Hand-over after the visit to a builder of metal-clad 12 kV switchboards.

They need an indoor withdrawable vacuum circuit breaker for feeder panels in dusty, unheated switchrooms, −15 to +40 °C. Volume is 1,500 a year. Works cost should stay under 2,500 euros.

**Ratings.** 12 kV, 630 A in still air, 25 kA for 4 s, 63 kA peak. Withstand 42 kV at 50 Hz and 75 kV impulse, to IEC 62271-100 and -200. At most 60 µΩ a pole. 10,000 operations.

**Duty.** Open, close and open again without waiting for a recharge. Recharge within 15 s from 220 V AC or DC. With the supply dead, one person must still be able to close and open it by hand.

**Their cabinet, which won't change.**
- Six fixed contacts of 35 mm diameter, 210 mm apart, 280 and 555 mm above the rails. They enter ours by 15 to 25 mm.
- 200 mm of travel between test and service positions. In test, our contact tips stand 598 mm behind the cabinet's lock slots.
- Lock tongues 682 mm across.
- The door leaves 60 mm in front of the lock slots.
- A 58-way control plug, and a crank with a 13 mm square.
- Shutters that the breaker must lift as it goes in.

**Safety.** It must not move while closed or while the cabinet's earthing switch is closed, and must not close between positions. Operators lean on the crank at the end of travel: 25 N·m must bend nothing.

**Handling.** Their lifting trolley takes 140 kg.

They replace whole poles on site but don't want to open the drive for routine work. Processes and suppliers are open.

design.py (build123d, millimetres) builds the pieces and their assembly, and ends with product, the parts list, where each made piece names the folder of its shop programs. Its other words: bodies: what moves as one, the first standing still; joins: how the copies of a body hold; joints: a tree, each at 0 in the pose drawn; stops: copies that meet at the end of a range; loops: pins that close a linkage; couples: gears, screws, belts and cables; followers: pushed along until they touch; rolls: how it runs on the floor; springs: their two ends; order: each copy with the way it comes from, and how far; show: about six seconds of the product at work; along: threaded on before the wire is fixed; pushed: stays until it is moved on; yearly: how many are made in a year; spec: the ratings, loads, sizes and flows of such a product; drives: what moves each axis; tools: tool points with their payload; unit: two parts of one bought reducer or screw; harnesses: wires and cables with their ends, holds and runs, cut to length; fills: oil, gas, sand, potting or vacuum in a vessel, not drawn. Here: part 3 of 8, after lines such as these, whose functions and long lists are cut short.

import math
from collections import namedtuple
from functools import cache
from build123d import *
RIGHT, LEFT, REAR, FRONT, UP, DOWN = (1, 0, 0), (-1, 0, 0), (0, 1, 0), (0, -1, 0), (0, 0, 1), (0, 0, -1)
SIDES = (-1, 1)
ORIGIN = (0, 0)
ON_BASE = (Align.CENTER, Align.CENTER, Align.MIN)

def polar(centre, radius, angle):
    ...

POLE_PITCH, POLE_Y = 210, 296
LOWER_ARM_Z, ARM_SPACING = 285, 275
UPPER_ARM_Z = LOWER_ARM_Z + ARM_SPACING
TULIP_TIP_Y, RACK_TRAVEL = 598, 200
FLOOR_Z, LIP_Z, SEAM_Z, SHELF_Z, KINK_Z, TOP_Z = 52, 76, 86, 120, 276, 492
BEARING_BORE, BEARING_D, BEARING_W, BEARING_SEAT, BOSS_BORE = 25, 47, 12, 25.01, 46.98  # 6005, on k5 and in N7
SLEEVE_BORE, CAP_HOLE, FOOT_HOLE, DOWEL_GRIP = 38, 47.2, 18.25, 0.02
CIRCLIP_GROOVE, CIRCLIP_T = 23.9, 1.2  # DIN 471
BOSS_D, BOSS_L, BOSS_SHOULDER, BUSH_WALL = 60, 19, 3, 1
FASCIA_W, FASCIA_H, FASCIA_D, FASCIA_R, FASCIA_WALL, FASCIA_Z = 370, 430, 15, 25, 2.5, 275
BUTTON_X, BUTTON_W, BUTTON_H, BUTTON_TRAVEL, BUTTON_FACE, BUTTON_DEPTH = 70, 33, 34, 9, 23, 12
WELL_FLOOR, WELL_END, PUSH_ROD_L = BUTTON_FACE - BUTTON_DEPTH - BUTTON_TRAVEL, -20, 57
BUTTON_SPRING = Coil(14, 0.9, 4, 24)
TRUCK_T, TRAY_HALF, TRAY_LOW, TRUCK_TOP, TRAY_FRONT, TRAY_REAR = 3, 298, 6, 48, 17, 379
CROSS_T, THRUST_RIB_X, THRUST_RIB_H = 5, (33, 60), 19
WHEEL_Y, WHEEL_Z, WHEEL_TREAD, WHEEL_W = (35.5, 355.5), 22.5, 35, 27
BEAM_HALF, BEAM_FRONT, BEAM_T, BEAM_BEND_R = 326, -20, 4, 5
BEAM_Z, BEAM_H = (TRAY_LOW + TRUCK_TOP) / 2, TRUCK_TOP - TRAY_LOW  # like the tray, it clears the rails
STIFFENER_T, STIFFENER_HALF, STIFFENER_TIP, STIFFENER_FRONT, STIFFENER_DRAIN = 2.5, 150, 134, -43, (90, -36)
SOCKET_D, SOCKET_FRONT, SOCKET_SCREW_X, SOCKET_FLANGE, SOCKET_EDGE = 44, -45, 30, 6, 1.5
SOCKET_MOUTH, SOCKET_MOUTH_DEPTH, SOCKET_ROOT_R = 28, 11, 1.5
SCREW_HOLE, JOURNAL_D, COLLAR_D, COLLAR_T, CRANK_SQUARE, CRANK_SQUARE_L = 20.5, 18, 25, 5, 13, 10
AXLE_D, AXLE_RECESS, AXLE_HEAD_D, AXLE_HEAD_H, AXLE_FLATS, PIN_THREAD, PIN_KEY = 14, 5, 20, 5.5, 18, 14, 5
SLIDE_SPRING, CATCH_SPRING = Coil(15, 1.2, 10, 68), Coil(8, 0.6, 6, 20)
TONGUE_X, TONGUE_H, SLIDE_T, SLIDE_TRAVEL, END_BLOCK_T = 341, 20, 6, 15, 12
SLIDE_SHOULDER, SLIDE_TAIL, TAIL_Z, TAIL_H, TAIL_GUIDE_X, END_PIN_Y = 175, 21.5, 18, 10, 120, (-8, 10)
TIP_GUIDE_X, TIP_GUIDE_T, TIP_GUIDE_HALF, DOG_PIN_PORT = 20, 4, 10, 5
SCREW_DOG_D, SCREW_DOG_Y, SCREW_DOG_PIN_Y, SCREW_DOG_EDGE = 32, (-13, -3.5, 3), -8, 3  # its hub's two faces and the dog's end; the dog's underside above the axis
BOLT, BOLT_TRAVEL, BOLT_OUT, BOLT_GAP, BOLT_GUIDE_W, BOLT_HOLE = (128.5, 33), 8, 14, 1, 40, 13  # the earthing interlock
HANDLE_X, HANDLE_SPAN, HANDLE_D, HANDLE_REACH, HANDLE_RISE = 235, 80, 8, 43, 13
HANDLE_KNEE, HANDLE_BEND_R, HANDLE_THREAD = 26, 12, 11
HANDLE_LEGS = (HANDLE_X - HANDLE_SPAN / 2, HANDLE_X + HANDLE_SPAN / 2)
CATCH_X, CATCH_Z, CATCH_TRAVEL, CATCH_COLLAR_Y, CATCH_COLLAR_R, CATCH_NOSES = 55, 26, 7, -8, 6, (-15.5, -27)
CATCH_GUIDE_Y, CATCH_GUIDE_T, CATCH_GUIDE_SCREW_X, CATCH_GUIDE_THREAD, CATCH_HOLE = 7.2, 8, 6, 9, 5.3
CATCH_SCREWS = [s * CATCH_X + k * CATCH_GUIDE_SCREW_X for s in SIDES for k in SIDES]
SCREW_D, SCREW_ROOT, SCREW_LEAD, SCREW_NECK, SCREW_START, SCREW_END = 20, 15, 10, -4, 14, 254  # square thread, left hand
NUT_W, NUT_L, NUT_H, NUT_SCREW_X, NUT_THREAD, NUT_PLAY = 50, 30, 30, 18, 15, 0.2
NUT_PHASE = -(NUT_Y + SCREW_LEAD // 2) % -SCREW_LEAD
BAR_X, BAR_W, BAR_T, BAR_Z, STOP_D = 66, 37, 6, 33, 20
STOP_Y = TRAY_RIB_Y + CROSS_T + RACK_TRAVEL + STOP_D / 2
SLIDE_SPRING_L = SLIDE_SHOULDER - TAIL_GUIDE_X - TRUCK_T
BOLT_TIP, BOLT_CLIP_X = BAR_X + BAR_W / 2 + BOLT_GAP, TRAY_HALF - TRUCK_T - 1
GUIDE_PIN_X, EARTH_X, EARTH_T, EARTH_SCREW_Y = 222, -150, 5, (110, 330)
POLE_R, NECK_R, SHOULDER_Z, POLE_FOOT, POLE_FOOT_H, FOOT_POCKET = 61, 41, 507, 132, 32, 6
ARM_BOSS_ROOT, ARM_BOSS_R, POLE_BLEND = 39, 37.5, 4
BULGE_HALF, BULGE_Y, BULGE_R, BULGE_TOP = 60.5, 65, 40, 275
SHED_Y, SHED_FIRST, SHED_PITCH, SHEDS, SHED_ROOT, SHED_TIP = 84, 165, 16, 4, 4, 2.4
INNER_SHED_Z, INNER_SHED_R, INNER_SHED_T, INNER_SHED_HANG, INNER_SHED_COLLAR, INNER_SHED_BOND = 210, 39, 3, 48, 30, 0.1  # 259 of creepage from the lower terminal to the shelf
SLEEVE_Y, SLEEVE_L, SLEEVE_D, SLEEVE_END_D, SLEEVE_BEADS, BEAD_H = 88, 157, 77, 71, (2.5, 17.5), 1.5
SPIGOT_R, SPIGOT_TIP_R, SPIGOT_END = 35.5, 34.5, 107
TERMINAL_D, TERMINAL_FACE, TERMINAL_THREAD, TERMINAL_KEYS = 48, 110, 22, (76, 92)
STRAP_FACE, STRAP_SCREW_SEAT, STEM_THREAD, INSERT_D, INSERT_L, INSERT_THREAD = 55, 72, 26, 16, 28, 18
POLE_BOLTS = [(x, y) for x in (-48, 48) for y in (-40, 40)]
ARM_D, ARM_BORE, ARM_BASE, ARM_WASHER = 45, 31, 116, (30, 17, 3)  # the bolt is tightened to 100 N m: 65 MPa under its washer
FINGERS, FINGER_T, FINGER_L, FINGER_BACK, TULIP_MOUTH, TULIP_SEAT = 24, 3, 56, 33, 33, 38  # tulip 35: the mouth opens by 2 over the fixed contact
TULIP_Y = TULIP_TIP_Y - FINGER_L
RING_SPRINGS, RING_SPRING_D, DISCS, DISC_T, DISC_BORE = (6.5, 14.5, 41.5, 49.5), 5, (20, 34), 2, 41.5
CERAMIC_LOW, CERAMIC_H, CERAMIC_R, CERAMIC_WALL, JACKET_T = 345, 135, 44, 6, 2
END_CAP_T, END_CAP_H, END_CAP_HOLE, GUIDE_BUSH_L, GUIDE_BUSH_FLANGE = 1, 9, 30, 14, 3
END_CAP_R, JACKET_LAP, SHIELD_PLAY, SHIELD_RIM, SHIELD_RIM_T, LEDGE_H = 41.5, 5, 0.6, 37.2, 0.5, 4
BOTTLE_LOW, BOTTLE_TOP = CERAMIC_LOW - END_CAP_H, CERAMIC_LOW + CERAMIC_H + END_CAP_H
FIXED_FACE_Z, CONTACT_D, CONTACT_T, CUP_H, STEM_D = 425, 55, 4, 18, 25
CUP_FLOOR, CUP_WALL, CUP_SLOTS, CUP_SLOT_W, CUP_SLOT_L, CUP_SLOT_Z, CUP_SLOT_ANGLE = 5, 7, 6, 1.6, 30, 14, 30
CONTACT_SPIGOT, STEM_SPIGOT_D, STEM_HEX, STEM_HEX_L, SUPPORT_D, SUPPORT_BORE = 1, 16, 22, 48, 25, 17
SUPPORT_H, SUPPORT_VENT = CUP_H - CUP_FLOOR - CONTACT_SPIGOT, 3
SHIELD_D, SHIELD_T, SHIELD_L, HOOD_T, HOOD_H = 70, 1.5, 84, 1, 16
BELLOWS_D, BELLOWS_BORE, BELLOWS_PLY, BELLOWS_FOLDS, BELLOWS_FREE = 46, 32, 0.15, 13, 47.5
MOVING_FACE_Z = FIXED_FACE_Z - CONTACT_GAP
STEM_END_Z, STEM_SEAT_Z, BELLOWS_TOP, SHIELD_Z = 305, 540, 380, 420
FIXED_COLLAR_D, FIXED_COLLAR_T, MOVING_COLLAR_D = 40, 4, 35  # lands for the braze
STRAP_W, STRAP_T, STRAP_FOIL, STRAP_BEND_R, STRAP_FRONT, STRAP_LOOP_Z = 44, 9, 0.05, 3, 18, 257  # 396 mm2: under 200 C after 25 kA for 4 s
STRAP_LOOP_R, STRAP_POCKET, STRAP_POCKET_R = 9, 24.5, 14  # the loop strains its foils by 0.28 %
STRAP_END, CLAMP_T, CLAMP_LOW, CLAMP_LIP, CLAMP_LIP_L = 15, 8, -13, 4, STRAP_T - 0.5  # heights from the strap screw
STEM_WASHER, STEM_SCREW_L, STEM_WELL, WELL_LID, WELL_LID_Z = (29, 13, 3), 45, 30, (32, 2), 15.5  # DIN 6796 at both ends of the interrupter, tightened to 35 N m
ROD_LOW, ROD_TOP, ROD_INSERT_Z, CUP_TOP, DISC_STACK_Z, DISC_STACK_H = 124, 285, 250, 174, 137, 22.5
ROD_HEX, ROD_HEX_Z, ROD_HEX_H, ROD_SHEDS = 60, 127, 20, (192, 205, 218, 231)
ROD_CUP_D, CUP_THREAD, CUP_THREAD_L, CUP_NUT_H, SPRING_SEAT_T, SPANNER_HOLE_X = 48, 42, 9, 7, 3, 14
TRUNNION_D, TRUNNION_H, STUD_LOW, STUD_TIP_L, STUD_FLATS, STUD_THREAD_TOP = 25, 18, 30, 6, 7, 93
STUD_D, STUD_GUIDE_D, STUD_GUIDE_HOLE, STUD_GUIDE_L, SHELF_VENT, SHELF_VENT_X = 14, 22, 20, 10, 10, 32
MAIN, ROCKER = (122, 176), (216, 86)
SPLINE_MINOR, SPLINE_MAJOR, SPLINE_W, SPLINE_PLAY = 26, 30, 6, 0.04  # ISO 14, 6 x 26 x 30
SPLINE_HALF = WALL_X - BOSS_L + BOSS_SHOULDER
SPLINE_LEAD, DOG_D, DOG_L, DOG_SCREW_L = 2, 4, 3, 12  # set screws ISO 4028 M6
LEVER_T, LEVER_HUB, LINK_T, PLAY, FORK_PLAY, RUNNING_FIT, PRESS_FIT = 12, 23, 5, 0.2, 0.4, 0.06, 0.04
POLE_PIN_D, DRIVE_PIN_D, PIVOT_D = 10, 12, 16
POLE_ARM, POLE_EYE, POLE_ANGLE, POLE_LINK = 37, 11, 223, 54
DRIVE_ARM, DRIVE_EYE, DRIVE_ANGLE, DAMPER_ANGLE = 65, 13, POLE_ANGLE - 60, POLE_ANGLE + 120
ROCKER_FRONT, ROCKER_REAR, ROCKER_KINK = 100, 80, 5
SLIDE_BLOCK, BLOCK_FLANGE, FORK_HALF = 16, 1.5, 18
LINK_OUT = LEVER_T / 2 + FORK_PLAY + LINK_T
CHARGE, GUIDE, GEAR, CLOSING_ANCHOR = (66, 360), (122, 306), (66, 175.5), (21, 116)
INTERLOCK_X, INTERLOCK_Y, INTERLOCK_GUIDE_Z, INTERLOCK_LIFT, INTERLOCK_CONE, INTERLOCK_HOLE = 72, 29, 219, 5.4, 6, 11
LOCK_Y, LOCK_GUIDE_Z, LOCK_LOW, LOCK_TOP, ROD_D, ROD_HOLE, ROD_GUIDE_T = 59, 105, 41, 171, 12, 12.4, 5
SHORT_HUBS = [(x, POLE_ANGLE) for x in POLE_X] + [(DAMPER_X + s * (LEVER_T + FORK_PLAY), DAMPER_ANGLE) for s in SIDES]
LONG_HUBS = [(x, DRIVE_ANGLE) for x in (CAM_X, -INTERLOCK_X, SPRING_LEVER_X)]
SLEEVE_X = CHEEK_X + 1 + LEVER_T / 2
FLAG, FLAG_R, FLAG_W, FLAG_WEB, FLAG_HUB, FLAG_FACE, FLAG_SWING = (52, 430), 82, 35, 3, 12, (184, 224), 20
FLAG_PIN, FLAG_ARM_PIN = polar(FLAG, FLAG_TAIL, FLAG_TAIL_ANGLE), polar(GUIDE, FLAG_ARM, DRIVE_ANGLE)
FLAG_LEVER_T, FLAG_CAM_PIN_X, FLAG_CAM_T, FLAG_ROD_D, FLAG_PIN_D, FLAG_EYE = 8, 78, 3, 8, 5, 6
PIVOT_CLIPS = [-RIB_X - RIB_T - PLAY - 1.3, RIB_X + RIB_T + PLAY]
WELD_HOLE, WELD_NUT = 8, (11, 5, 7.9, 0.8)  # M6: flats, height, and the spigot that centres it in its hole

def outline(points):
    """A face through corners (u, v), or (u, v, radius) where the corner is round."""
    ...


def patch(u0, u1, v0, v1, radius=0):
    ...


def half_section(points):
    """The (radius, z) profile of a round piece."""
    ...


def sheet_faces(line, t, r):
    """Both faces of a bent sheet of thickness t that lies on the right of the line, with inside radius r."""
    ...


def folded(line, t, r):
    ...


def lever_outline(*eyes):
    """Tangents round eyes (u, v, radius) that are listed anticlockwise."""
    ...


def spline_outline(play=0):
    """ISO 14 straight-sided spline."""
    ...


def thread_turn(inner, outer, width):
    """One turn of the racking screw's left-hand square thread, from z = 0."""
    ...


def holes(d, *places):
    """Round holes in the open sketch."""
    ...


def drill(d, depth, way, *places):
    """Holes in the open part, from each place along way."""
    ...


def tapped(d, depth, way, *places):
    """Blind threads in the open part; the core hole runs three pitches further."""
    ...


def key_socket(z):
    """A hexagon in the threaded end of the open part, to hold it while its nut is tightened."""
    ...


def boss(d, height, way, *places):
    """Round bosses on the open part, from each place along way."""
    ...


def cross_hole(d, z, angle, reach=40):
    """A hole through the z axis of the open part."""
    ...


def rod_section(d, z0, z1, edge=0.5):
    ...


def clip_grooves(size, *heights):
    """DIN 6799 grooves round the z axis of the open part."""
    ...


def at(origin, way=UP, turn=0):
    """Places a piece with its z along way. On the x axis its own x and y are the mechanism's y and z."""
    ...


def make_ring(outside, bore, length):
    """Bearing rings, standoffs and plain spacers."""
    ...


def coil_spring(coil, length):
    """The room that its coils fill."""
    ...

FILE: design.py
@cache
def make_wheel():
    r, bore, floor = WHEEL_TREAD / 2, AXLE_D / 2, WHEEL_W - AXLE_RECESS
    with BuildPart() as wheel:
        revolve(half_section([(bore + 0.5, 0), (WHEEL_Z - 0.5, 0), (WHEEL_Z, 0.5), (WHEEL_Z, 3, 0.8), (r, 4.5, 0.8), (r, WHEEL_W - 1.5), (r - 1.5, WHEEL_W), (13, WHEEL_W), (13, floor), (bore, floor), (bore, 0.5)]), Axis.Z)
    return wheel.part


@cache
def make_stub_axle():
    """Its head shows a plain round face. Behind that, in the wheel's recess, a socket holds it by six flats while the nut is tightened."""
    under, r = WHEEL_W - AXLE_RECESS + 0.6, AXLE_HEAD_D / 2
    top = under + AXLE_HEAD_H
    with BuildPart() as axle:
        revolve(half_section([(0, under), (r, under), (r, top - 0.6), (AXLE_FLATS / 2 - 0.1, top), (0, top)]), Axis.Z)
        with BuildSketch():
            RegularPolygon(AXLE_FLATS / 2, 6, major_radius=False)
        extrude(amount=top, mode=Mode.INTERSECT)
        revolve(rod_section(AXLE_D - 0.08, 0, under + 1, 0.3), Axis.Z)
        revolve(rod_section(10, -PIN_THREAD, 1, 1), Axis.Z)  # M10
    return axle.part


@cache
def make_guide_pin():
    """Finds its hole in the cabinet in the service position."""
    with BuildPart() as pin:
        revolve(rod_section(10, -PIN_THREAD, 1, 1), Axis.Z)  # M10
        revolve(half_section([(0, 0), (9, 0), (9, 24), (1, 33), (0, 33)]), Axis.Z)
        key_socket(-PIN_THREAD)
    return pin.part


def make_earth_bar():
    """Slides on the cabinet's earth contact."""
    front, rear = EARTH_SCREW_Y[0] - 30, EARTH_SCREW_Y[1] + 30
    with BuildPart() as bar:
        with BuildSketch():
            add(patch(-20, 20, front, rear, 8))
        extrude(amount=-EARTH_T)
        with Locations(*[Plane((0, y, -EARTH_T), z_dir=DOWN) for y in EARTH_SCREW_Y]):
            CounterSinkHole(3.3, 6.72, EARTH_T, 90)
    return bar.part


def make_crossbeam():
    """About the racking screw's axis."""
    half = BEAM_H / 2
    with BuildPart() as beam:
        extrude(Plane.YZ * folded([(TRAY_FRONT, -half), (BEAM_FRONT, -half), (BEAM_FRONT, half), (TRAY_FRONT, half)], BEAM_T, BEAM_BEND_R), BEAM_HALF, both=True)
        with BuildSketch(Plane.XZ.offset(-BEAM_FRONT)):
            with Locations(*[(s * (x - SLIDE_TRAVEL / 2 + 0.5), 0) for s in SIDES for x in HANDLE_LEGS]):
                SlotOverall(SLIDE_TRAVEL + HANDLE_D + 1, HANDLE_D + 1)
        extrude(amount=-BEAM_T, mode=Mode.SUBTRACT)
        drill(SCREW_HOLE, BEAM_T, REAR, (0, BEAM_FRONT, 0))
        drill(WELD_HOLE, BEAM_T, REAR, *[(s * SOCKET_SCREW_X, BEAM_FRONT, 0) for s in SIDES])
        drill(CATCH_HOLE, BEAM_T, REAR, (CATCH_X, BEAM_FRONT, CATCH_Z - BEAM_Z))
        with Locations(*[Plane((x, CATCH_GUIDE_Y, -half), z_dir=DOWN) for x in CATCH_SCREWS]):
            CounterSinkHole(2.25, 4.48, BEAM_T, 90)
        drill(4 - DOWEL_GRIP, BEAM_H, DOWN, *[(s * (BEAM_HALF - END_BLOCK_T / 2), y, half) for s in SIDES for y in END_PIN_Y])
        with Locations(*[(s * BEAM_HALF, TRAY_FRONT, -half) for s in SIDES]):  # room for the front wheels
            Box(2 * (BEAM_HALF - TRAY_HALF + 1), 4, 2 * BEAM_T, mode=Mode.SUBTRACT)
        drill(DOG_PIN_PORT, BEAM_H, DOWN, (0, SCREW_DOG_PIN_Y, half))  # way in and out for the dog's pin
    return beam.part


def make_beam_stiffener():
    half, t = BEAM_H / 2, STIFFENER_T
    root = BEAM_FRONT - 2 * t
    with BuildPart() as channel:
        extrude(Plane.YZ * folded([(STIFFENER_FRONT, half), (BEAM_FRONT, half), (BEAM_FRONT, -half), (STIFFENER_FRONT, -half)], t, t), STIFFENER_HALF, both=True)
        for s in SIDES:
            extrude(outline([(s * STIFFENER_HALF, root), (s * STIFFENER_HALF, STIFFENER_FRONT), (s * STIFFENER_TIP, STIFFENER_FRONT)]), half, both=True, mode=Mode.SUBTRACT)
            with Locations((0, BEAM_FRONT, s * half)):
                Box(SOCKET_D + 2, 60, 4 * t, mode=Mode.SUBTRACT)
        drill(SCREW_HOLE, t, FRONT, (0, BEAM_FRONT, 0))
        drill(6.6, t, FRONT, *[(s * SOCKET_SCREW_X, BEAM_FRONT, 0) for s in SIDES], (CATCH_X, BEAM_FRONT, CATCH_Z - BEAM_Z))
        drill(4, t, UP, *[(s * STIFFENER_DRAIN[0], STIFFENER_DRAIN[1], -half) for s in SIDES])  # the plating bath drains through them
    return channel.part


def beam_inside(play=0):
    y, half = BEAM_FRONT + BEAM_T + play, BEAM_H / 2 - BEAM_T - play
    return outline([(y, -half, BEAM_BEND_R), (TRAY_FRONT - 1, -half), (TRAY_FRONT - 1, half), (y, half, BEAM_BEND_R)])


@cache
def make_end_block():
    with BuildPart() as block:
        with BuildSketch():
            add(beam_inside(0.3))
            Rectangle(SLIDE_T + 0.4, TONGUE_H + 0.4, mode=Mode.SUBTRACT)
        extrude(amount=END_BLOCK_T)
        drill(4 - DOWEL_GRIP, BEAM_H, REAR, *[(y, -BEAM_H / 2, END_BLOCK_T / 2) for y in END_PIN_Y])
    return block.part


@cache
def make_tail_guide():
    with BuildPart() as guide:
        with BuildSketch():
            add(beam_inside())
            with Locations((0, TAIL_Z - BEAM_Z)):
                Rectangle(SLIDE_T + 0.6, TAIL_H + 0.4, mode=Mode.SUBTRACT)
        extrude(amount=TRUCK_T)
    return guide.part


@cache
def make_tip_guide():
    """Stands between the beam's flanges, and backs a slide's tip against the screw's dog.."""
    half = BEAM_H / 2 - BEAM_T
    with BuildPart() as guide:
        with BuildSketch():
            Rectangle(2 * TIP_GUIDE_HALF, 2 * half)
            with Locations((0, TAIL_Z - BEAM_Z)):
                Rectangle(SLIDE_T + 0.6, TAIL_H + 0.4, mode=Mode.SUBTRACT)
        extrude(amount=TIP_GUIDE_T)
    return guide.part


def make_screw_dog():
    """Pinned on the racking screw: it lands on the tip of either slide whose tongue isn't out in the cabinet. z is the product's y, y points down.."""
    (front, back, end), r = SCREW_DOG_Y, SCREW_DOG_D / 2
    with BuildPart() as dog:
        revolve(rod_section(SCREW_DOG_D, front, end), Axis.Z)
        Hole(SCREW_D / 2 + 0.05)
        extrude(Plane.XY.offset(back) * patch(-r, r, -SCREW_DOG_EDGE, r), end - back, mode=Mode.SUBTRACT)
        cross_hole(4, SCREW_DOG_PIN_Y, 90)
    return dog.part


def make_earthing_bolt():
    """The cabinet's earthing switch pushes it into the right guide bar's notch, which bars racking; away from the test position the bar's edge bars the earthing switch. From its tip."""
    with BuildPart() as bolt:
        revolve(rod_section(ROD_D, 0, TRAY_HALF + BOLT_OUT - BOLT_TIP, 1), Axis.Z)
        clip_grooves(8, BOLT_CLIP_X - BOLT_TIP)
    return bolt.part


@cache
def make_bolt_guide():
    half, foot = BOLT_GUIDE_W / 2, TRAY_LOW + TRUCK_T - BOLT[1]
    with BuildPart() as guide:
        with BuildSketch():
            add(outline([(-half, foot), (half, foot), (half, 12, 6), (-half, 12, 6)]))
            holes(ROD_HOLE, ORIGIN)
        extrude(amount=CROSS_T)
    return guide.part


@cache
def make_lock_slide():
    """x outward from the product's middle, y from the beam's axis."""
    tail, neck, tongue = TAIL_Z - BEAM_Z, BEAM_HALF - END_BLOCK_T, TONGUE_H / 2
    with BuildPart() as slide:
        with BuildSketch():
            add(patch(SLIDE_TAIL, SLIDE_SHOULDER, tail - TAIL_H / 2, tail + TAIL_H / 2))
            holes(2 * CATCH_COLLAR_R + 1, (CATCH_X, CATCH_Z - BEAM_Z))  # notch for the catch
            add(patch(SLIDE_SHOULDER, neck, -16, 14))
            add(outline([(neck, -tongue), (TONGUE_X, -tongue, 3), (TONGUE_X, tongue, 3), (neck, tongue)]))
            holes(5.5, *[(x, 0) for x in HANDLE_LEGS])
        extrude(amount=SLIDE_T / 2, both=True)
    return slide.part


@cache
def make_handle():
    """From the middle between its feet."""
    x = HANDLE_SPAN / 2
    with BuildPart() as handle:
        with BuildLine() as path:
            FilletPolyline((-x, 0, 0), (-x, -HANDLE_KNEE, 0), (-x, -HANDLE_REACH, HANDLE_RISE), (x, -HANDLE_REACH, HANDLE_RISE), (x, -HANDLE_KNEE, 0), (x, 0, 0), radius=HANDLE_BEND_R)
        with BuildSketch(Plane((-x, 0, 0), z_dir=FRONT)):
            Circle(HANDLE_D / 2)
        sweep(path=path.wire())
        tapped(5, HANDLE_THREAD, FRONT, (-x, 0, 0), (x, 0, 0))
    return handle.part


def handle_catch(nose):
    """Once the tray has left the beam, its collar stands in the slide's notch."""
    y, r = CATCH_COLLAR_Y, CATCH_COLLAR_R
    with BuildPart() as pin:
        revolve(half_section([(0, nose), (2.5, nose, 1.5), (2.5, y), (r, y), (r, y + 4), (2.5, y + 4), (2.5, TRAY_FRONT, 1), (0, TRAY_FRONT)]), Axis.Z)
    return pin.part


def make_left_handle_catch():
    """Its nose ends inside the beam."""
    return handle_catch(CATCH_NOSES[0])


def make_right_handle_catch():
    return handle_catch(CATCH_NOSES[1])


@cache
def make_catch_guide():
    foot = BEAM_T - BEAM_H / 2
    with BuildPart() as guide:
        with BuildSketch():
            add(outline([(-10, foot), (10, foot), (10, 5.5, 3), (-10, 5.5, 3)]))
            holes(CATCH_HOLE, (0, CATCH_Z - BEAM_Z))
        extrude(amount=CATCH_GUIDE_T / 2, both=True)
        tapped(4, CATCH_GUIDE_THREAD, REAR, *[(s * CATCH_GUIDE_SCREW_X, foot, 0) for s in SIDES])
    return guide.part


def crank_socket_blank():
    """The investment casting, without its machining stock."""
    high, r, mouth = BEAM_FRONT - STIFFENER_T - SOCKET_FRONT, SOCKET_D / 2, SOCKET_MOUTH / 2
    floor = high - SOCKET_MOUTH_DEPTH
    with BuildPart() as blank:
        revolve(half_section([(0, 0), (SOCKET_D, 0), (SOCKET_D, SOCKET_FLANGE), (r, SOCKET_FLANGE, SOCKET_ROOT_R), (r, high - SOCKET_EDGE), (r - SOCKET_EDGE, high), (mouth, high, 0.5), (mouth, floor, 1), (0, floor)]), Axis.Z)
        with BuildSketch():
            SlotOverall(2 * SOCKET_SCREW_X + 26, 35)
            Circle(r)
            fillet(vertices().sort_by_distance(ORIGIN)[:4], 8)
        extrude(amount=high, mode=Mode.INTERSECT)
    return blank.part


def make_crank_socket():
    """Bearing of the racking screw; the crank's nose enters its mouth."""
    blank = crank_socket_blank()
    with BuildPart() as socket:
        add(blank)
        Hole(JOURNAL_D / 2)
        drill(COLLAR_D + 1, COLLAR_T + PLAY, UP, (0, 0, 0))  # takes the screw's collar
        drill(6.6, SOCKET_FLANGE, UP, *[(s * SOCKET_SCREW_X, 0, 0) for s in SIDES])
    return socket.part


def racking_screw_blank():
    """Before its thread and its square are cut; z is the product's y."""
    back, r, neck, journal, nose = BEAM_FRONT - STIFFENER_T - PLAY / 2, SCREW_D / 2, SCREW_ROOT / 2 - 0.2, JOURNAL_D / 2 - 0.04, SOCKET_FRONT + 1
    collar = [(journal, back - COLLAR_T), (COLLAR_D / 2, back - COLLAR_T), (COLLAR_D / 2, back), (r, back)]
    run_out = [(r, SCREW_NECK), (neck, SCREW_NECK), (neck, SCREW_START), (r, SCREW_START)]
    with BuildPart() as blank:
        revolve(half_section([(0, nose), (journal - 1.5, nose), (journal, nose + 1.5), *collar, *run_out, (r, SCREW_END), (0, SCREW_END)]), Axis.Z)
    return blank.part


def make_racking_screw():
    blank, groove = racking_screw_blank(), thread_turn(SCREW_ROOT / 2, SCREW_D / 2 + 1, SCREW_LEAD / 2)
    with BuildPart() as screw:
        add(blank)
        with BuildSketch(Plane.XY.offset(SOCKET_FRONT + 1)):
            Circle(SCREW_D / 2)
            Rectangle(CRANK_SQUARE, CRANK_SQUARE, rotation=45, mode=Mode.SUBTRACT)
        extrude(amount=CRANK_SQUARE_L, mode=Mode.SUBTRACT)
        cross_hole(4, SCREW_DOG_PIN_Y, 90)
        for z in range(SCREW_LEAD, SCREW_END + SCREW_LEAD // 2, SCREW_LEAD):
            add(Pos(0, 0, z) * groove, mode=Mode.SUBTRACT, clean=False)
    return screw.part


def racking_nut_blank():
    with BuildPart() as blank:
        with BuildSketch():
            Rectangle(NUT_W, NUT_H)
            holes(SCREW_ROOT + 0.5, ORIGIN)
        extrude(amount=NUT_L)
        tapped(6, NUT_THREAD, UP, *[(s * NUT_SCREW_X, 0, 0) for s in SIDES])
    return blank.part


def make_racking_nut():
    blank, groove = racking_nut_blank(), thread_turn(SCREW_ROOT / 2 - 1, SCREW_D / 2 + NUT_PLAY, SCREW_LEAD / 2 + 2 * NUT_PLAY)
    with BuildPart() as nut:
        add(blank)
        for z in range(NUT_PHASE, NUT_L, SCREW_LEAD):
            add(Pos(0, 0, z) * groove, mode=Mode.SUBTRACT, clean=False)
    return nut.part


@cache
def make_guide_bar():
    """Guides the tray."""
    track = INTERLOCK_X - BAR_X
    with BuildPart() as bar:
        with BuildSketch():
            add(outline([(-BAR_W / 2, BEAM_FRONT + BEAM_T), (BAR_W / 2, BEAM_FRONT + BEAM_T), (BAR_W / 2, STOP_Y + 12, 4), (-BAR_W / 2, STOP_Y + 12, 4)]))
            holes(INTERLOCK_HOLE, (track, INTERLOCK_Y), (track, INTERLOCK_Y + RACK_TRAVEL))
            with Locations((-track, LOCK_Y), (-track, LOCK_Y + RACK_TRAVEL)):
                SlotOverall(ROD_D + 5, ROD_D + 1, rotation=90, mode=Mode.SUBTRACT)
            add(patch(BAR_W / 2 + BOLT_GAP - BOLT_TRAVEL, BAR_W, BOLT[0] - ROD_D / 2 - 1, BOLT[0] + ROD_D / 2 + 1, 1), mode=Mode.SUBTRACT)  # for the earthing bolt
            holes(6.6, (0, STOP_Y))
        extrude(amount=BAR_T)
    return bar.part


@cache
def make_travel_stop():
    with BuildPart() as stop:
        revolve(rod_section(STOP_D, 0, BAR_Z - TRAY_LOW - TRUCK_T - 1.5), Axis.Z)
        drill(6, 30, UP, (0, 0, 0))
    return stop.part


def make_slide_spring():
    return coil_spring(SLIDE_SPRING, SLIDE_SPRING_L)


def make_catch_spring():
    return coil_spring(CATCH_SPRING, CATCH_COLLAR_Y - BEAM_FRONT - BEAM_T)


def make_button_spring():
    return coil_spring(BUTTON_SPRING, BUTTON_FACE - FASCIA_WALL - WELL_FLOOR)




def end_cap_faces():
    """Outside and inside of an interrupter's end cap, from its rim. It is brazed on edge, so that its thin wall gives as it shrinks more than the ceramic."""
    return sheet_faces([(END_CAP_HOLE / 2, END_CAP_H), (END_CAP_R, END_CAP_H), (END_CAP_R, 0)], END_CAP_T, 2.5)


def fixed_collar():
    """The fixed stem from the end cap up to the terminal."""
    r, top = FIXED_COLLAR_D / 2, BOTTLE_TOP + FIXED_COLLAR_T
    return [(r, BOTTLE_TOP), (r, top, 2), (STEM_D / 2, top, 2), (STEM_D / 2, STEM_SEAT_Z)]


def bottle_section():
    """The room of the interrupter, its jacket and its fixed stem in the resin."""
    (r, _, corner), jacket = end_cap_faces()[0][1], CERAMIC_R + JACKET_T
    low, top = CERAMIC_LOW - JACKET_LAP, CERAMIC_LOW + CERAMIC_H + JACKET_LAP
    return half_section([(0, BOTTLE_LOW), (r, BOTTLE_LOW, corner), (r, low), (jacket, low), (jacket, top), (r, top), (r, BOTTLE_TOP, corner), *fixed_collar(), (0, STEM_SEAT_Z)])

def pole_insert_section():
    """A waist and a knurl key it in the resin."""
    r = INSERT_D / 2
    return half_section([(0, 0), (r, 0), (r, 10), (r - 1, 11), (r - 1, 15), (r, 16), (r, INSERT_L, 2), (0, INSERT_L)])


def bulge_outline(half, rear):
    return outline([(-half, 0), (half, 0), (half, rear, BULGE_R), (-half, rear, BULGE_R)])


def pole_bulge():
    """The pole's back under its lower terminal."""
    with BuildPart() as bulge:
        extrude(Plane.XY.offset(SHELF_Z) * bulge_outline(BULGE_HALF, BULGE_Y), BULGE_TOP - SHELF_Z)
        fillet(bulge.edges().group_by(Axis.Z)[-1].sort_by(Axis.Y)[1:], 3)
    return bulge.part


def pole_shed():
    with BuildPart() as shed:
        extrude(Plane.YZ * outline([(0, -SHED_ROOT), (SHED_Y, -SHED_TIP / 2), (SHED_Y, SHED_TIP / 2), (0, SHED_ROOT)]), BULGE_HALF - 1, both=True)
        fillet(shed.edges().filter_by(Axis.Z).group_by(Axis.Y)[-1], BULGE_R)
        fillet([e for e in shed.edges() if e.center().Y > 1 and abs(e.center().Z) > 1], 0.45 * SHED_TIP)
    return shed.part


def pole_room(inset=0):
    """The room of the pull rod and the strap."""
    half = STRAP_POCKET - inset
    with BuildPart() as room:
        revolve(half_section([(0, SHELF_Z), (51 - inset, SHELF_Z), (49 - inset, BOTTLE_LOW - 16, 8), (28, BOTTLE_LOW), (0, BOTTLE_LOW)]), Axis.Z)
        crown = [(s * half, LOWER_ARM_Z + 25, STRAP_POCKET_R) for s in (1, -1)]
        extrude(Plane.XZ * outline([(-half - 2, SHELF_Z), (half + 2, SHELF_Z), *crown]), STRAP_FACE - inset, dir=REAR)
    return room.part


def make_inner_shed():
    """A petticoat inside the pole, bonded in over its whole collar. The way to earth runs down it and up again behind it, where no dust settles and no water runs.."""
    outside, cup = pole_room(INNER_SHED_BOND), split(pole_room(INNER_SHED_T), Plane.XY.offset(INNER_SHED_Z + INNER_SHED_T))
    r, web, top, edge = INNER_SHED_R, INNER_SHED_Z, INNER_SHED_Z + INNER_SHED_COLLAR, INNER_SHED_Z - INNER_SHED_HANG
    with BuildPart() as shed:
        revolve(half_section([(r, top), (r, web), (r + 0.5, edge, 0.9), (r + INNER_SHED_T - 0.5, edge, 0.9), (r + INNER_SHED_T, web, 1.5), (BULGE_Y, web), (BULGE_Y, top)]), Axis.Z)
        add(outside, mode=Mode.INTERSECT)
        add(cup, mode=Mode.SUBTRACT)
    return shed.part


@cache
def make_pole_body():
    foot_top, bulge, shed, room = SHELF_Z + POLE_FOOT_H, pole_bulge(), pole_shed(), pole_room()
    with BuildPart() as pole:
        column = [(0, SHELF_Z), (POLE_R, SHELF_Z), (POLE_R, SHOULDER_Z - 3, 7), (NECK_R, SHOULDER_Z + 2, 12), (NECK_R, UPPER_ARM_Z + NECK_R, NECK_R), (0, UPPER_ARM_Z + NECK_R)]
        revolve(Rot(0, 0, -90) * half_section(column), Axis.Z)
        for z in (LOWER_ARM_Z, UPPER_ARM_Z):  # terminal bosses
            revolve(Pos(0, 0, z) * outline([(0, 0), (ARM_BOSS_ROOT, 0), (ARM_BOSS_R, SLEEVE_Y), (SPIGOT_R, SLEEVE_Y), (SPIGOT_TIP_R, SPIGOT_END), (0, SPIGOT_END)]), Axis((0, 0, z), REAR))
            fillet(pole.edges(Select.NEW), POLE_BLEND)
        add(bulge)
        with Locations(*[(0, 0, SHED_FIRST + k * SHED_PITCH) for k in range(SHEDS)]):
            add(shed)
        with BuildSketch(Plane.XY.offset(SHELF_Z)):
            RectangleRounded(POLE_FOOT, POLE_FOOT, 3)
        extrude(amount=POLE_FOOT_H)
        loft([Plane.XY.offset(foot_top + z) * patch(-w, w, -w, w, 3) for z, w in ((0, POLE_FOOT / 2), (16, 44))], ruled=True)
        for s in SIDES:  # panels in the foot's sides
            extrude(Plane.YZ.offset(s * POLE_FOOT / 2) * patch(-61, 61, SHELF_Z + 4, foot_top - 3, 2), FOOT_POCKET, both=True, mode=Mode.SUBTRACT)
        add(room, mode=Mode.SUBTRACT)
        revolve(bottle_section(), Axis.Z, mode=Mode.SUBTRACT)
        for z, section in ((LOWER_ARM_Z, lower_terminal_section()), (UPPER_ARM_Z, upper_terminal_section())):
            revolve(at((0, 0, z), REAR) * section, Axis((0, 0, z), REAR), mode=Mode.SUBTRACT)
        boss(WELL_LID[0], 10, UP, (0, 0, UPPER_ARM_Z + WELL_LID_Z + WELL_LID[1]))
        for p in POLE_BOLTS:
            revolve(Pos(*p, SHELF_Z) * pole_insert_section(), Axis((*p, 0), UP), mode=Mode.SUBTRACT)
    return pole.part


@cache
def make_pole_insert():
    with BuildPart() as insert:
        revolve(pole_insert_section(), Axis.Z)
        tapped(10, INSERT_THREAD, UP, (0, 0, 0))
    return insert.part


def terminal_section(inner_end):
    """Two grooves key a terminal in the resin; its live edges are round."""
    r = TERMINAL_D / 2
    keys = [p for z in TERMINAL_KEYS for p in ((r, z - 5, 2), (r - 2, z - 3, 1), (r - 2, z + 3, 1), (r, z + 5, 2))]
    return half_section([*inner_end, *keys, (r, TERMINAL_FACE, 1.5), (0, TERMINAL_FACE)])


def upper_terminal_section():
    return terminal_section([(0, -25), (TERMINAL_D / 2, -25, 8)])


def lower_terminal_section():
    pad = TERMINAL_D / 2 - 2.5
    return terminal_section([(0, STRAP_FACE), (pad, STRAP_FACE), (pad, STRAP_FACE + 4, 0.5), (TERMINAL_D / 2, STRAP_FACE + 4, 2)])


@cache
def make_upper_terminal():
    """z rearward from the pole's axis, y downward."""
    seat = UPPER_ARM_Z - STEM_SEAT_Z
    with BuildPart() as terminal:
        revolve(upper_terminal_section(), Axis.Z)
        tapped(16, TERMINAL_THREAD, DOWN, (0, 0, TERMINAL_FACE))  # M16 terminal face
        drill(STEM_D + 0.1, 10, REAR, (0, seat, 0))
        drill(13, seat, REAR, (0, 0, 0))
        drill(STEM_WELL, TERMINAL_D, FRONT, (0, 0, 0))
        drill(WELL_LID[0], TERMINAL_D, FRONT, (0, -WELL_LID_Z, 0))  # a disc keeps the resin off the screw and its washer
    return terminal.part


@cache
def make_lower_terminal():
    with BuildPart() as terminal:
        revolve(lower_terminal_section(), Axis.Z)
        drill(8.4, TERMINAL_FACE, DOWN, (0, 0, TERMINAL_FACE))
        drill(14, TERMINAL_FACE - STRAP_SCREW_SEAT, DOWN, (0, 0, TERMINAL_FACE))  # takes the strap screw's head, tightened to 15 N m: 125 MPa on its seat
        drill(16, TERMINAL_THREAD, DOWN, (0, 0, TERMINAL_FACE))  # M16 terminal face
    return terminal.part


@cache
def make_ceramic_envelope():
    bore, ledge, lip = CERAMIC_R - CERAMIC_WALL, SHIELD_Z - CERAMIC_LOW, SHIELD_D / 2 + SHIELD_PLAY
    with BuildPart() as envelope:
        revolve(half_section([(bore, 0), (CERAMIC_R, 0), (CERAMIC_R, CERAMIC_H), (bore, CERAMIC_H), (bore, ledge), (lip, ledge), (lip, ledge - LEDGE_H), (bore, ledge - LEDGE_H - 3)]), Axis.Z)
    return envelope.part


@cache
def make_end_cap():
    outside, inside = end_cap_faces()
    with BuildPart() as cap:
        revolve(half_section(outside + inside[::-1]), Axis.Z)
    return cap.part


@cache
def make_silicone_jacket():
    """It laps over both seals."""
    r, low, top = CERAMIC_R + JACKET_T, -JACKET_LAP, CERAMIC_H + JACKET_LAP
    with BuildPart() as jacket:
        revolve(half_section([(END_CAP_R, low), (r, low), (r, top), (END_CAP_R, top), (END_CAP_R, CERAMIC_H), (CERAMIC_R, CERAMIC_H), (CERAMIC_R, 0), (END_CAP_R, 0)]), Axis.Z)
    return jacket.part


@cache
def make_vapour_shield():
    """Keeps the arc's metal vapour off the ceramic; from its middle. It hangs on the ledge by a thin, soft rim, with room to grow in the furnace."""
    with BuildPart() as shield:
        revolve(Plane.XZ * patch(SHIELD_D / 2 - SHIELD_T, SHIELD_D / 2, -SHIELD_L / 2, SHIELD_L / 2, 0.6), Axis.Z)
        revolve(Plane.XZ * patch(SHIELD_D / 2, SHIELD_RIM, 0, SHIELD_RIM_T), Axis.Z)
    return shield.part


@cache
def make_getter():
    return make_ring(52, 42, 0.6)


@cache
def make_fixed_stem():
    low, r = FIXED_FACE_Z + CONTACT_T + CUP_H, STEM_D / 2
    seat, spigot = END_CAP_HOLE / 2 - 0.05, STEM_SPIGOT_D / 2 - 0.05
    foot = [(0, low - CUP_FLOOR), (spigot - 0.5, low - CUP_FLOOR), (spigot, low - CUP_FLOOR + 0.5), (spigot, low), (r, low)]
    collar = [(r, BOTTLE_TOP - 6), (seat, BOTTLE_TOP - 3), (seat, BOTTLE_TOP), *fixed_collar()]
    with BuildPart() as stem:
        revolve(half_section([*foot, *collar, (0, STEM_SEAT_Z)]), Axis.Z)
        tapped(12, STEM_THREAD, DOWN, (0, 0, STEM_SEAT_Z))
    return stem.part


@cache
def make_moving_stem():
    top, r, collar = MOVING_FACE_Z - CONTACT_T - CUP_H, STEM_D / 2, BELLOWS_TOP + HOOD_T
    with BuildPart() as stem:
        revolve(half_section([(0, STEM_END_Z), (r - 0.5, STEM_END_Z), (r, STEM_END_Z + 0.5), (r, collar), (MOVING_COLLAR_D / 2, collar), (MOVING_COLLAR_D / 2, top), (0, top)]), Axis.Z)
        revolve(rod_section(STEM_SPIGOT_D - 0.1, top - 1, top + CUP_FLOOR), Axis.Z)
        with BuildSketch(Plane.XY.offset(STEM_END_Z)):  # the hexagon leads the pull rod's torque into the guide bush, past the bellows
            Circle(r + 1)
            RegularPolygon(STEM_HEX / 2, 6, major_radius=False, mode=Mode.SUBTRACT)
        extrude(amount=STEM_HEX_L, mode=Mode.SUBTRACT)
        tapped(12, STEM_THREAD, UP, (0, 0, STEM_END_Z))
    return stem.part


def contact_cup_blank():
    r, bore = CONTACT_D / 2, STEM_SPIGOT_D / 2
    with BuildPart() as blank:
        revolve(half_section([(bore, 0), (r, 0, 3), (r, CUP_H), (r - CUP_WALL, CUP_H), (r - CUP_WALL, CUP_FLOOR, 0.5), (bore, CUP_FLOOR)]), Axis.Z)
    return blank.part


@cache
def make_contact_cup():
    """Its slanted slots lead the current round the axis, for an axial field in the gap."""
    blank = contact_cup_blank()
    with BuildPart() as cup:
        add(blank)
        with Locations((0, 0, CUP_SLOT_Z)), PolarLocations(CONTACT_D / 2 - 4, CUP_SLOTS):
            Box(20, CUP_SLOT_L, CUP_SLOT_W, rotation=(CUP_SLOT_ANGLE, 0, 0), mode=Mode.SUBTRACT)
    return cup.part


@cache
def make_contact_support():
    """Carries the contact force past the slotted wall, and next to no current."""
    ring = make_ring(SUPPORT_D, SUPPORT_BORE, SUPPORT_H)
    with BuildPart() as support:
        add(ring)
        cross_hole(SUPPORT_VENT, SUPPORT_H / 2, 0)  # its bore is pumped out through these vents and the cup's slots
    return support.part


@cache
def make_contact_disc():
    """Its slits go on from the cup's, and break the eddy currents."""
    r, slit = CONTACT_D / 2, (CUP_H - CUP_SLOT_Z) / math.tan(math.radians(CUP_SLOT_ANGLE))
    with BuildPart() as disc:
        revolve(half_section([(0, 0), (r, 0), (r, CONTACT_T, 2.5), (0, CONTACT_T)]), Axis.Z)
        boss(CONTACT_D - 2 * CUP_WALL - 0.2, CONTACT_SPIGOT, DOWN, (0, 0, 0))
        with BuildSketch():
            with PolarLocations(0, CUP_SLOTS), Locations((r, slit)):
                SlotOverall(r, 2)
        extrude(amount=CONTACT_T, both=True, mode=Mode.SUBTRACT)
    return disc.part


def make_bellows():
    """The room that its folds fill."""
    return make_ring(BELLOWS_D, BELLOWS_BORE, BELLOWS_TOP - BOTTLE_LOW - END_CAP_T)


def bellows_shield_faces():
    """Outside and inside of the hood that keeps the arc's spatter off the bellows."""
    return sheet_faces([(STEM_D / 2 + 0.05, HOOD_T), (CONTACT_D / 2, HOOD_T), (CONTACT_D / 2, HOOD_T - HOOD_H)], HOOD_T, 3)


@cache
def make_bellows_shield():
    outside, inside = bellows_shield_faces()
    with BuildPart() as shield:
        revolve(half_section(outside + inside[::-1]), Axis.Z)
    return shield.part


@cache
def make_guide_bush():
    neck = END_CAP_HOLE / 2 - 0.05
    relief = [(neck + 3, 0), (neck + 2, -0.8, 0.7), (neck, -0.8, 0.7)]  # the fillet lies under the seat
    with BuildPart() as bush:
        revolve(half_section([(0, -GUIDE_BUSH_FLANGE), (24, -GUIDE_BUSH_FLANGE), (24, 0), *relief, (END_CAP_HOLE / 2 - 0.25, GUIDE_BUSH_L), (0, GUIDE_BUSH_L)]), Axis.Z)
        with BuildSketch(Plane.XY.offset(GUIDE_BUSH_L)):
            RegularPolygon(STEM_HEX / 2 + 0.05, 6, major_radius=False)
        extrude(amount=-GUIDE_BUSH_L - GUIDE_BUSH_FLANGE, taper=-0.55, mode=Mode.SUBTRACT)
    return bush.part


@cache
def make_flexible_strap():
    """180 copper foils, press-welded at both ends and loose in the loop; drawn as one."""
    t, drop, leg, top = STRAP_T, STRAP_FRONT + STRAP_T, STRAP_FACE - STRAP_T, LOWER_ARM_Z + STRAP_END
    inner = [(-15, STEM_END_Z), (drop, STEM_END_Z, STRAP_BEND_R + t), (drop, STRAP_LOOP_Z, STRAP_LOOP_R), (leg, STRAP_LOOP_Z, STRAP_LOOP_R), (leg, top)]
    outer = [(STRAP_FACE, top), (STRAP_FACE, STRAP_LOOP_Z - t, STRAP_LOOP_R + t), (STRAP_FRONT, STRAP_LOOP_Z - t, STRAP_LOOP_R + t), (STRAP_FRONT, STEM_END_Z - t, STRAP_BEND_R), (-15, STEM_END_Z - t)]
    with BuildPart() as strap:
        extrude(Plane.YZ * outline(inner + outer), STRAP_W / 2, both=True)
        drill(13, t, DOWN, (0, 0, STEM_END_Z))
        drill(9, t, REAR, (0, leg, LOWER_ARM_Z))
    return strap.part


@cache
def make_strap_clamp():
    """It hangs on the strap's end by its lip, which keeps it from turning where no spanner reaches."""
    half = STRAP_W / 2 - 1
    with BuildPart() as clamp:
        extrude(Plane.XY.offset(-CLAMP_LIP_L) * patch(-half, half, CLAMP_LOW, STRAP_END + CLAMP_LIP, 3), CLAMP_LIP_L + CLAMP_T)
        extrude(patch(-half, half, CLAMP_LOW, STRAP_END), -CLAMP_LIP_L, mode=Mode.SUBTRACT)
        drill(8, CLAMP_T, UP, (0, 0, 0))
    return clamp.part


def rod_insert_section():
    """A waist and a knurl key it in the resin."""
    low, seat, top = ROD_INSERT_Z, STEM_END_Z - STRAP_T - STEM_WASHER[2], STEM_END_Z + STEM_THREAD - 4
    waist = [(9, low + 10, 1), (7, low + 12), (7, low + 18), (9, low + 20, 1)]
    return half_section([(0, low), (9, low, 5), *waist, (9, ROD_TOP), (12, ROD_TOP, 1), (12, seat, 1), (6, seat), (6, top - 1.2), (4.8, top), (0, top)])


def rod_cup_section():
    r, waist = ROD_CUP_D / 2, CUP_TOP - 10
    return half_section([(0, ROD_LOW), (r, ROD_LOW, 1), (r, waist - 3), (r - 2, waist - 1), (r - 2, waist + 1), (r, waist + 3), (r, CUP_TOP, 5), (0, CUP_TOP)])


@cache
def make_pull_rod():
    """Resin, cast over its two steel ends; a socket takes its hexagon to tighten it on the stem."""
    sheds = [p for z in ROD_SHEDS for p in ((16, z - 4, 2), (34, z - 1.5, 1.2), (34, z + 1.5, 1.2), (16, z + 4, 2))]
    with BuildPart() as rod:
        revolve(half_section([(0, ROD_HEX_Z), (29.5, ROD_HEX_Z), (29.5, 181, 6), (16, 183, 2), *sheds, (15, ROD_TOP, 2), (0, ROD_TOP)]), Axis.Z)
        with BuildSketch(Plane.XY.offset(ROD_HEX_Z)):
            RegularPolygon(ROD_HEX / 2, 6, major_radius=False)
            fillet(vertices(), 4)
        extrude(amount=ROD_HEX_H)
        revolve(rod_insert_section(), Axis.Z, mode=Mode.SUBTRACT)
        revolve(rod_cup_section(), Axis.Z, mode=Mode.SUBTRACT)
    return rod.part


@cache
def make_rod_insert():
    with BuildPart() as insert:
        revolve(rod_insert_section(), Axis.Z)  # M12
    return insert.part


@cache
def make_rod_cup():
    with BuildPart() as cup:
        revolve(rod_cup_section(), Axis.Z)
        drill(CUP_THREAD, CUP_THREAD_L, UP, (0, 0, ROD_LOW))  # M42 x 1.5
        drill(CUP_THREAD + 0.4, 3, UP, (0, 0, ROD_LOW + CUP_THREAD_L))
        drill(40.4, DISC_STACK_Z + DISC_STACK_H - ROD_LOW, UP, (0, 0, ROD_LOW))
        drill(20, CUP_TOP - 5 - ROD_LOW, UP, (0, 0, ROD_LOW))
    return cup.part


@cache
def make_cup_nut():
    with BuildPart() as nut:
        revolve(rod_section(CUP_THREAD, 0, CUP_NUT_H, 1), Axis.Z)  # M42 x 1.5
        drill(14, CUP_NUT_H, UP, (0, 0, 0))
        drill(4, 4, UP, *[(s * SPANNER_HOLE_X, 0, 0) for s in SIDES])  # for a pin spanner
    return nut.part


@cache
def make_drive_stud():
    """Turned by the flats on its tip, it screws in the trunnion and sets the wipe; the nut locks it through the sleeve."""
    collar, seat, top = ROD_LOW + CUP_NUT_H, DISC_STACK_Z - SPRING_SEAT_T, DISC_STACK_Z + DISC_STACK_H + 4
    with BuildPart() as stud:
        revolve(rod_section(9, STUD_LOW, STUD_THREAD_TOP), Axis.Z)
        revolve(rod_section(12, STUD_LOW + STUD_TIP_L, collar, 1.5), Axis.Z)  # M12
        revolve(rod_section(STUD_D - RUNNING_FIT, STUD_THREAD_TOP + 4, seat, 1), Axis.Z)
        boss(25, seat - collar, UP, (0, 0, collar))
        revolve(rod_section(19.9, collar, top), Axis.Z)
        with Locations(*[(0, s * (STUD_FLATS / 2 + 1), STUD_LOW) for s in SIDES]):
            Box(10, 2, STUD_TIP_L, align=ON_BASE, mode=Mode.SUBTRACT)
    return stud.part


def make_spring_seat():
    return make_ring(40, 20, SPRING_SEAT_T)


@cache
def make_contact_spring():
    """Ten disc springs face to face."""
    rise = DISC_STACK_H / 10
    cone = rise - 1.5
    outer = [p for k in range(1, 10, 2) for p in ((20, k * rise - cone), (11.2, k * rise), (20, k * rise + cone))]
    inner = [p for k in range(8, 0, -2) for p in ((10.2, k * rise + cone), (19, k * rise), (10.2, k * rise - cone))]
    with BuildPart() as stack:
        revolve(half_section([(10.2, cone), (18.5, 0), (20, 0), *outer, (20, DISC_STACK_H), (18.5, DISC_STACK_H), (10.2, DISC_STACK_H - cone), *inner]), Axis.Z)
    return stack.part


@cache
def make_contact_arm():
    """From the terminal's face."""
    neck, r, seat, nose = TULIP_Y - POLE_Y - TERMINAL_FACE, ARM_D / 2, TULIP_SEAT / 2, DISC_BORE / 2 - 0.1
    with BuildPart() as arm:
        revolve(half_section([(8.5, 0), (r, 0), (r, neck - 1.2), (seat, neck + 4.8), (seat, neck + 12.2), (nose, neck + 14.1), (nose, neck + 23), (nose - 1, neck + 24), (ARM_BORE / 2, neck + 24), (ARM_BORE / 2, ARM_BASE), (8.5, ARM_BASE)]), Axis.Z)
    return arm.part


@cache
def make_arm_sleeve():
    r, end, grip = SLEEVE_D / 2, SLEEVE_END_D / 2, SPIGOT_END - SLEEVE_Y
    mouth, throat, collar = (0.975 * size for size in (SPIGOT_R, SPIGOT_TIP_R, ARM_D / 2))  # it is stretched on
    beads = [p for z in SLEEVE_BEADS for p in ((r, z - 2), (r + BEAD_H, z - 1.5, 1.2), (r + BEAD_H, z + 1.5, 1.2), (r, z + 2))]
    with BuildPart() as sleeve:
        revolve(half_section([(mouth, 0), (r, 0), *beads, (end, SLEEVE_L, 3), (collar, SLEEVE_L), (collar, SLEEVE_L - 10), (collar + 3.5, SLEEVE_L - 10), (collar + 4, SLEEVE_L - 4), (end - 4, SLEEVE_L - 4), (throat, grip)]), Axis.Z)
    return sleeve.part


@cache
def make_tulip_finger():
    """x from the tulip's axis, y along it."""
    seat, mouth = TULIP_SEAT / 2, TULIP_MOUTH / 2
    with BuildPart() as finger:
        with BuildSketch():
            add(outline([(22, 0, 1.5), (FINGER_BACK, 0, 2), (FINGER_BACK, FINGER_L, 3), (24, FINGER_L, 2), (mouth, 48, 4), (mouth, 40.5, 2), (22, 37.5, 1.5), (22, 15, 1.5), (seat, 12, 2), (seat, 5, 2)]))
            for z in DISCS:
                add(patch(20, 24.2, z - 0.25, z + DISC_T + 0.25, 0.25), mode=Mode.SUBTRACT)
            holes(RING_SPRING_D + 0.2, *[(FINGER_BACK + 0.06, z) for z in RING_SPRINGS])
        extrude(amount=FINGER_T / 2, both=True)
    return finger.part


@cache
def make_tulip_disc():
    with BuildPart() as disc:
        with BuildSketch():
            Circle(FINGER_BACK + 1)
            holes(DISC_BORE, ORIGIN)
            with PolarLocations(30, FINGERS):
                Rectangle(12, FINGER_T + 0.4, mode=Mode.SUBTRACT)
        extrude(amount=DISC_T)
    return disc.part


@cache
def make_ring_spring():
    with BuildPart() as spring:
        Torus(FINGER_BACK, RING_SPRING_D / 2)
    return spring.part


# ======== Main shaft and pole drive: x and y in the mechanism's plane, z along the shafts


def make_main_shaft():
    """A hole under each hub takes its set screw's dog, and so sets its place and its tooth."""
    end = SPLINE_HALF + BEARING_W
    with BuildPart() as shaft:
        extrude(spline_outline(), SPLINE_HALF, both=True)
        revolve(rod_section(SPLINE_MAJOR + 1, -SPLINE_HALF, SPLINE_HALF, SPLINE_LEAD), Axis.Z, mode=Mode.INTERSECT)
        revolve(rod_section(BEARING_SEAT, -end - 4, end + 4, 1), Axis.Z)
        for s in SIDES:
            revolve(Plane.XZ * patch(CIRCLIP_GROOVE / 2, 13, s * end, s * (end + CIRCLIP_T + 0.1)), Axis.Z, mode=Mode.SUBTRACT)
        for place, way in dog_holes():
            drill(DOG_D + 0.1, DOG_L + 1, way, place)
    return shaft.part


def dog_holes():
    hubs = [(x, angle - POLE_ANGLE - 90) for x, angle in SHORT_HUBS + LONG_HUBS] + [(s * SLEEVE_X, -90) for s in SIDES]
    return [((*polar(ORIGIN, SPLINE_MINOR / 2, angle), x), (*polar(ORIGIN, -1, angle), 0)) for x, angle in hubs]


def splined_lever(arm, eye, pin):
    with BuildPart() as lever:
        with BuildSketch():
            add(lever_outline((0, 0, LEVER_HUB), (arm, 0, eye)))
            add(spline_outline(SPLINE_PLAY), mode=Mode.SUBTRACT)
            holes(pin, (arm, 0))
        extrude(amount=LEVER_T / 2, both=True)
        drill(6, LEVER_HUB, FRONT, (0, 0, 0))
    return lever.part


@cache
def make_short_lever():
    return splined_lever(POLE_ARM, POLE_EYE, POLE_PIN_D)


@cache
def make_long_lever():
    return splined_lever(DRIVE_ARM, DRIVE_EYE, DRIVE_PIN_D)


@cache
def make_shaft_sleeve():
    """Carries the main shaft in a partition; from the middle of its collar."""
    half, r = LEVER_T / 2, SLEEVE_BORE / 2 - 0.05
    with BuildPart() as sleeve:
        revolve(half_section([(0, -half - 7), (r - 0.5, -half - 7), (r, -half - 6.5), (r, -half), (LEVER_HUB, -half), (LEVER_HUB, half), (0, half)]), Axis.Z)
        extrude(spline_outline(SPLINE_PLAY), 20, both=True, mode=Mode.SUBTRACT)
        drill(6, LEVER_HUB, FRONT, (0, 0, 0))
    return sleeve.part


def link(length, eye, pin, t):
    with BuildPart() as plate:
        with BuildSketch():
            add(lever_outline((0, 0, eye), (length, 0, eye)))
            holes(pin, ORIGIN, (length, 0))
        extrude(amount=t)
    return plate.part


@cache
def make_pole_link():
    return link(POLE_LINK, 10.5, POLE_PIN_D, LINK_T)


@cache
def make_drive_link():
    return link(math.dist(MAIN, GUIDE), 11, DRIVE_PIN_D, LINK_T)


def make_flag_link():
    return link(math.dist(FLAG_ARM_PIN, FLAG_PIN), 6, FLAG_PIN_D + PLAY, FLAG_WEB)


def rocker_slot():
    return patch(ROCKER_REAR - SLIDE_BLOCK / 2 - 4, ROCKER_REAR + 20, -SLIDE_BLOCK / 2, SLIDE_BLOCK / 2, 3.2)


@cache
def make_rocker_plate():
    with BuildPart() as plate:
        with BuildSketch():
            add(lever_outline((-ROCKER_FRONT, 0, 12), (0, 0, 20)))
            add(Rot(0, 0, ROCKER_KINK) * outline([(0, -20), (ROCKER_REAR + 9, -FORK_HALF, 4), (ROCKER_REAR + 9, FORK_HALF, 4), (0, 20)]))
            add(Rot(0, 0, ROCKER_KINK) * rocker_slot(), mode=Mode.SUBTRACT)
            holes(PIVOT_D + 2 * BUSH_WALL, ORIGIN)
            holes(POLE_PIN_D, (-ROCKER_FRONT, 0))
        extrude(amount=LINK_T)
    return plate.part


def make_link_spacer():
    return make_ring(16, POLE_PIN_D, LEVER_T + 2 * FORK_PLAY)


def make_rocker_hub():
    return make_ring(28, PIVOT_D + 2 * BUSH_WALL, 2 * (LINK_OUT + PLAY))


@cache
def make_rocker_pivot():
    with BuildPart() as pin:
        revolve(rod_section(PIVOT_D - RUNNING_FIT, PIVOT_CLIPS[0] - 3, 3 - PIVOT_CLIPS[0]), Axis.Z)
        clip_grooves(12, *PIVOT_CLIPS)
    return pin.part
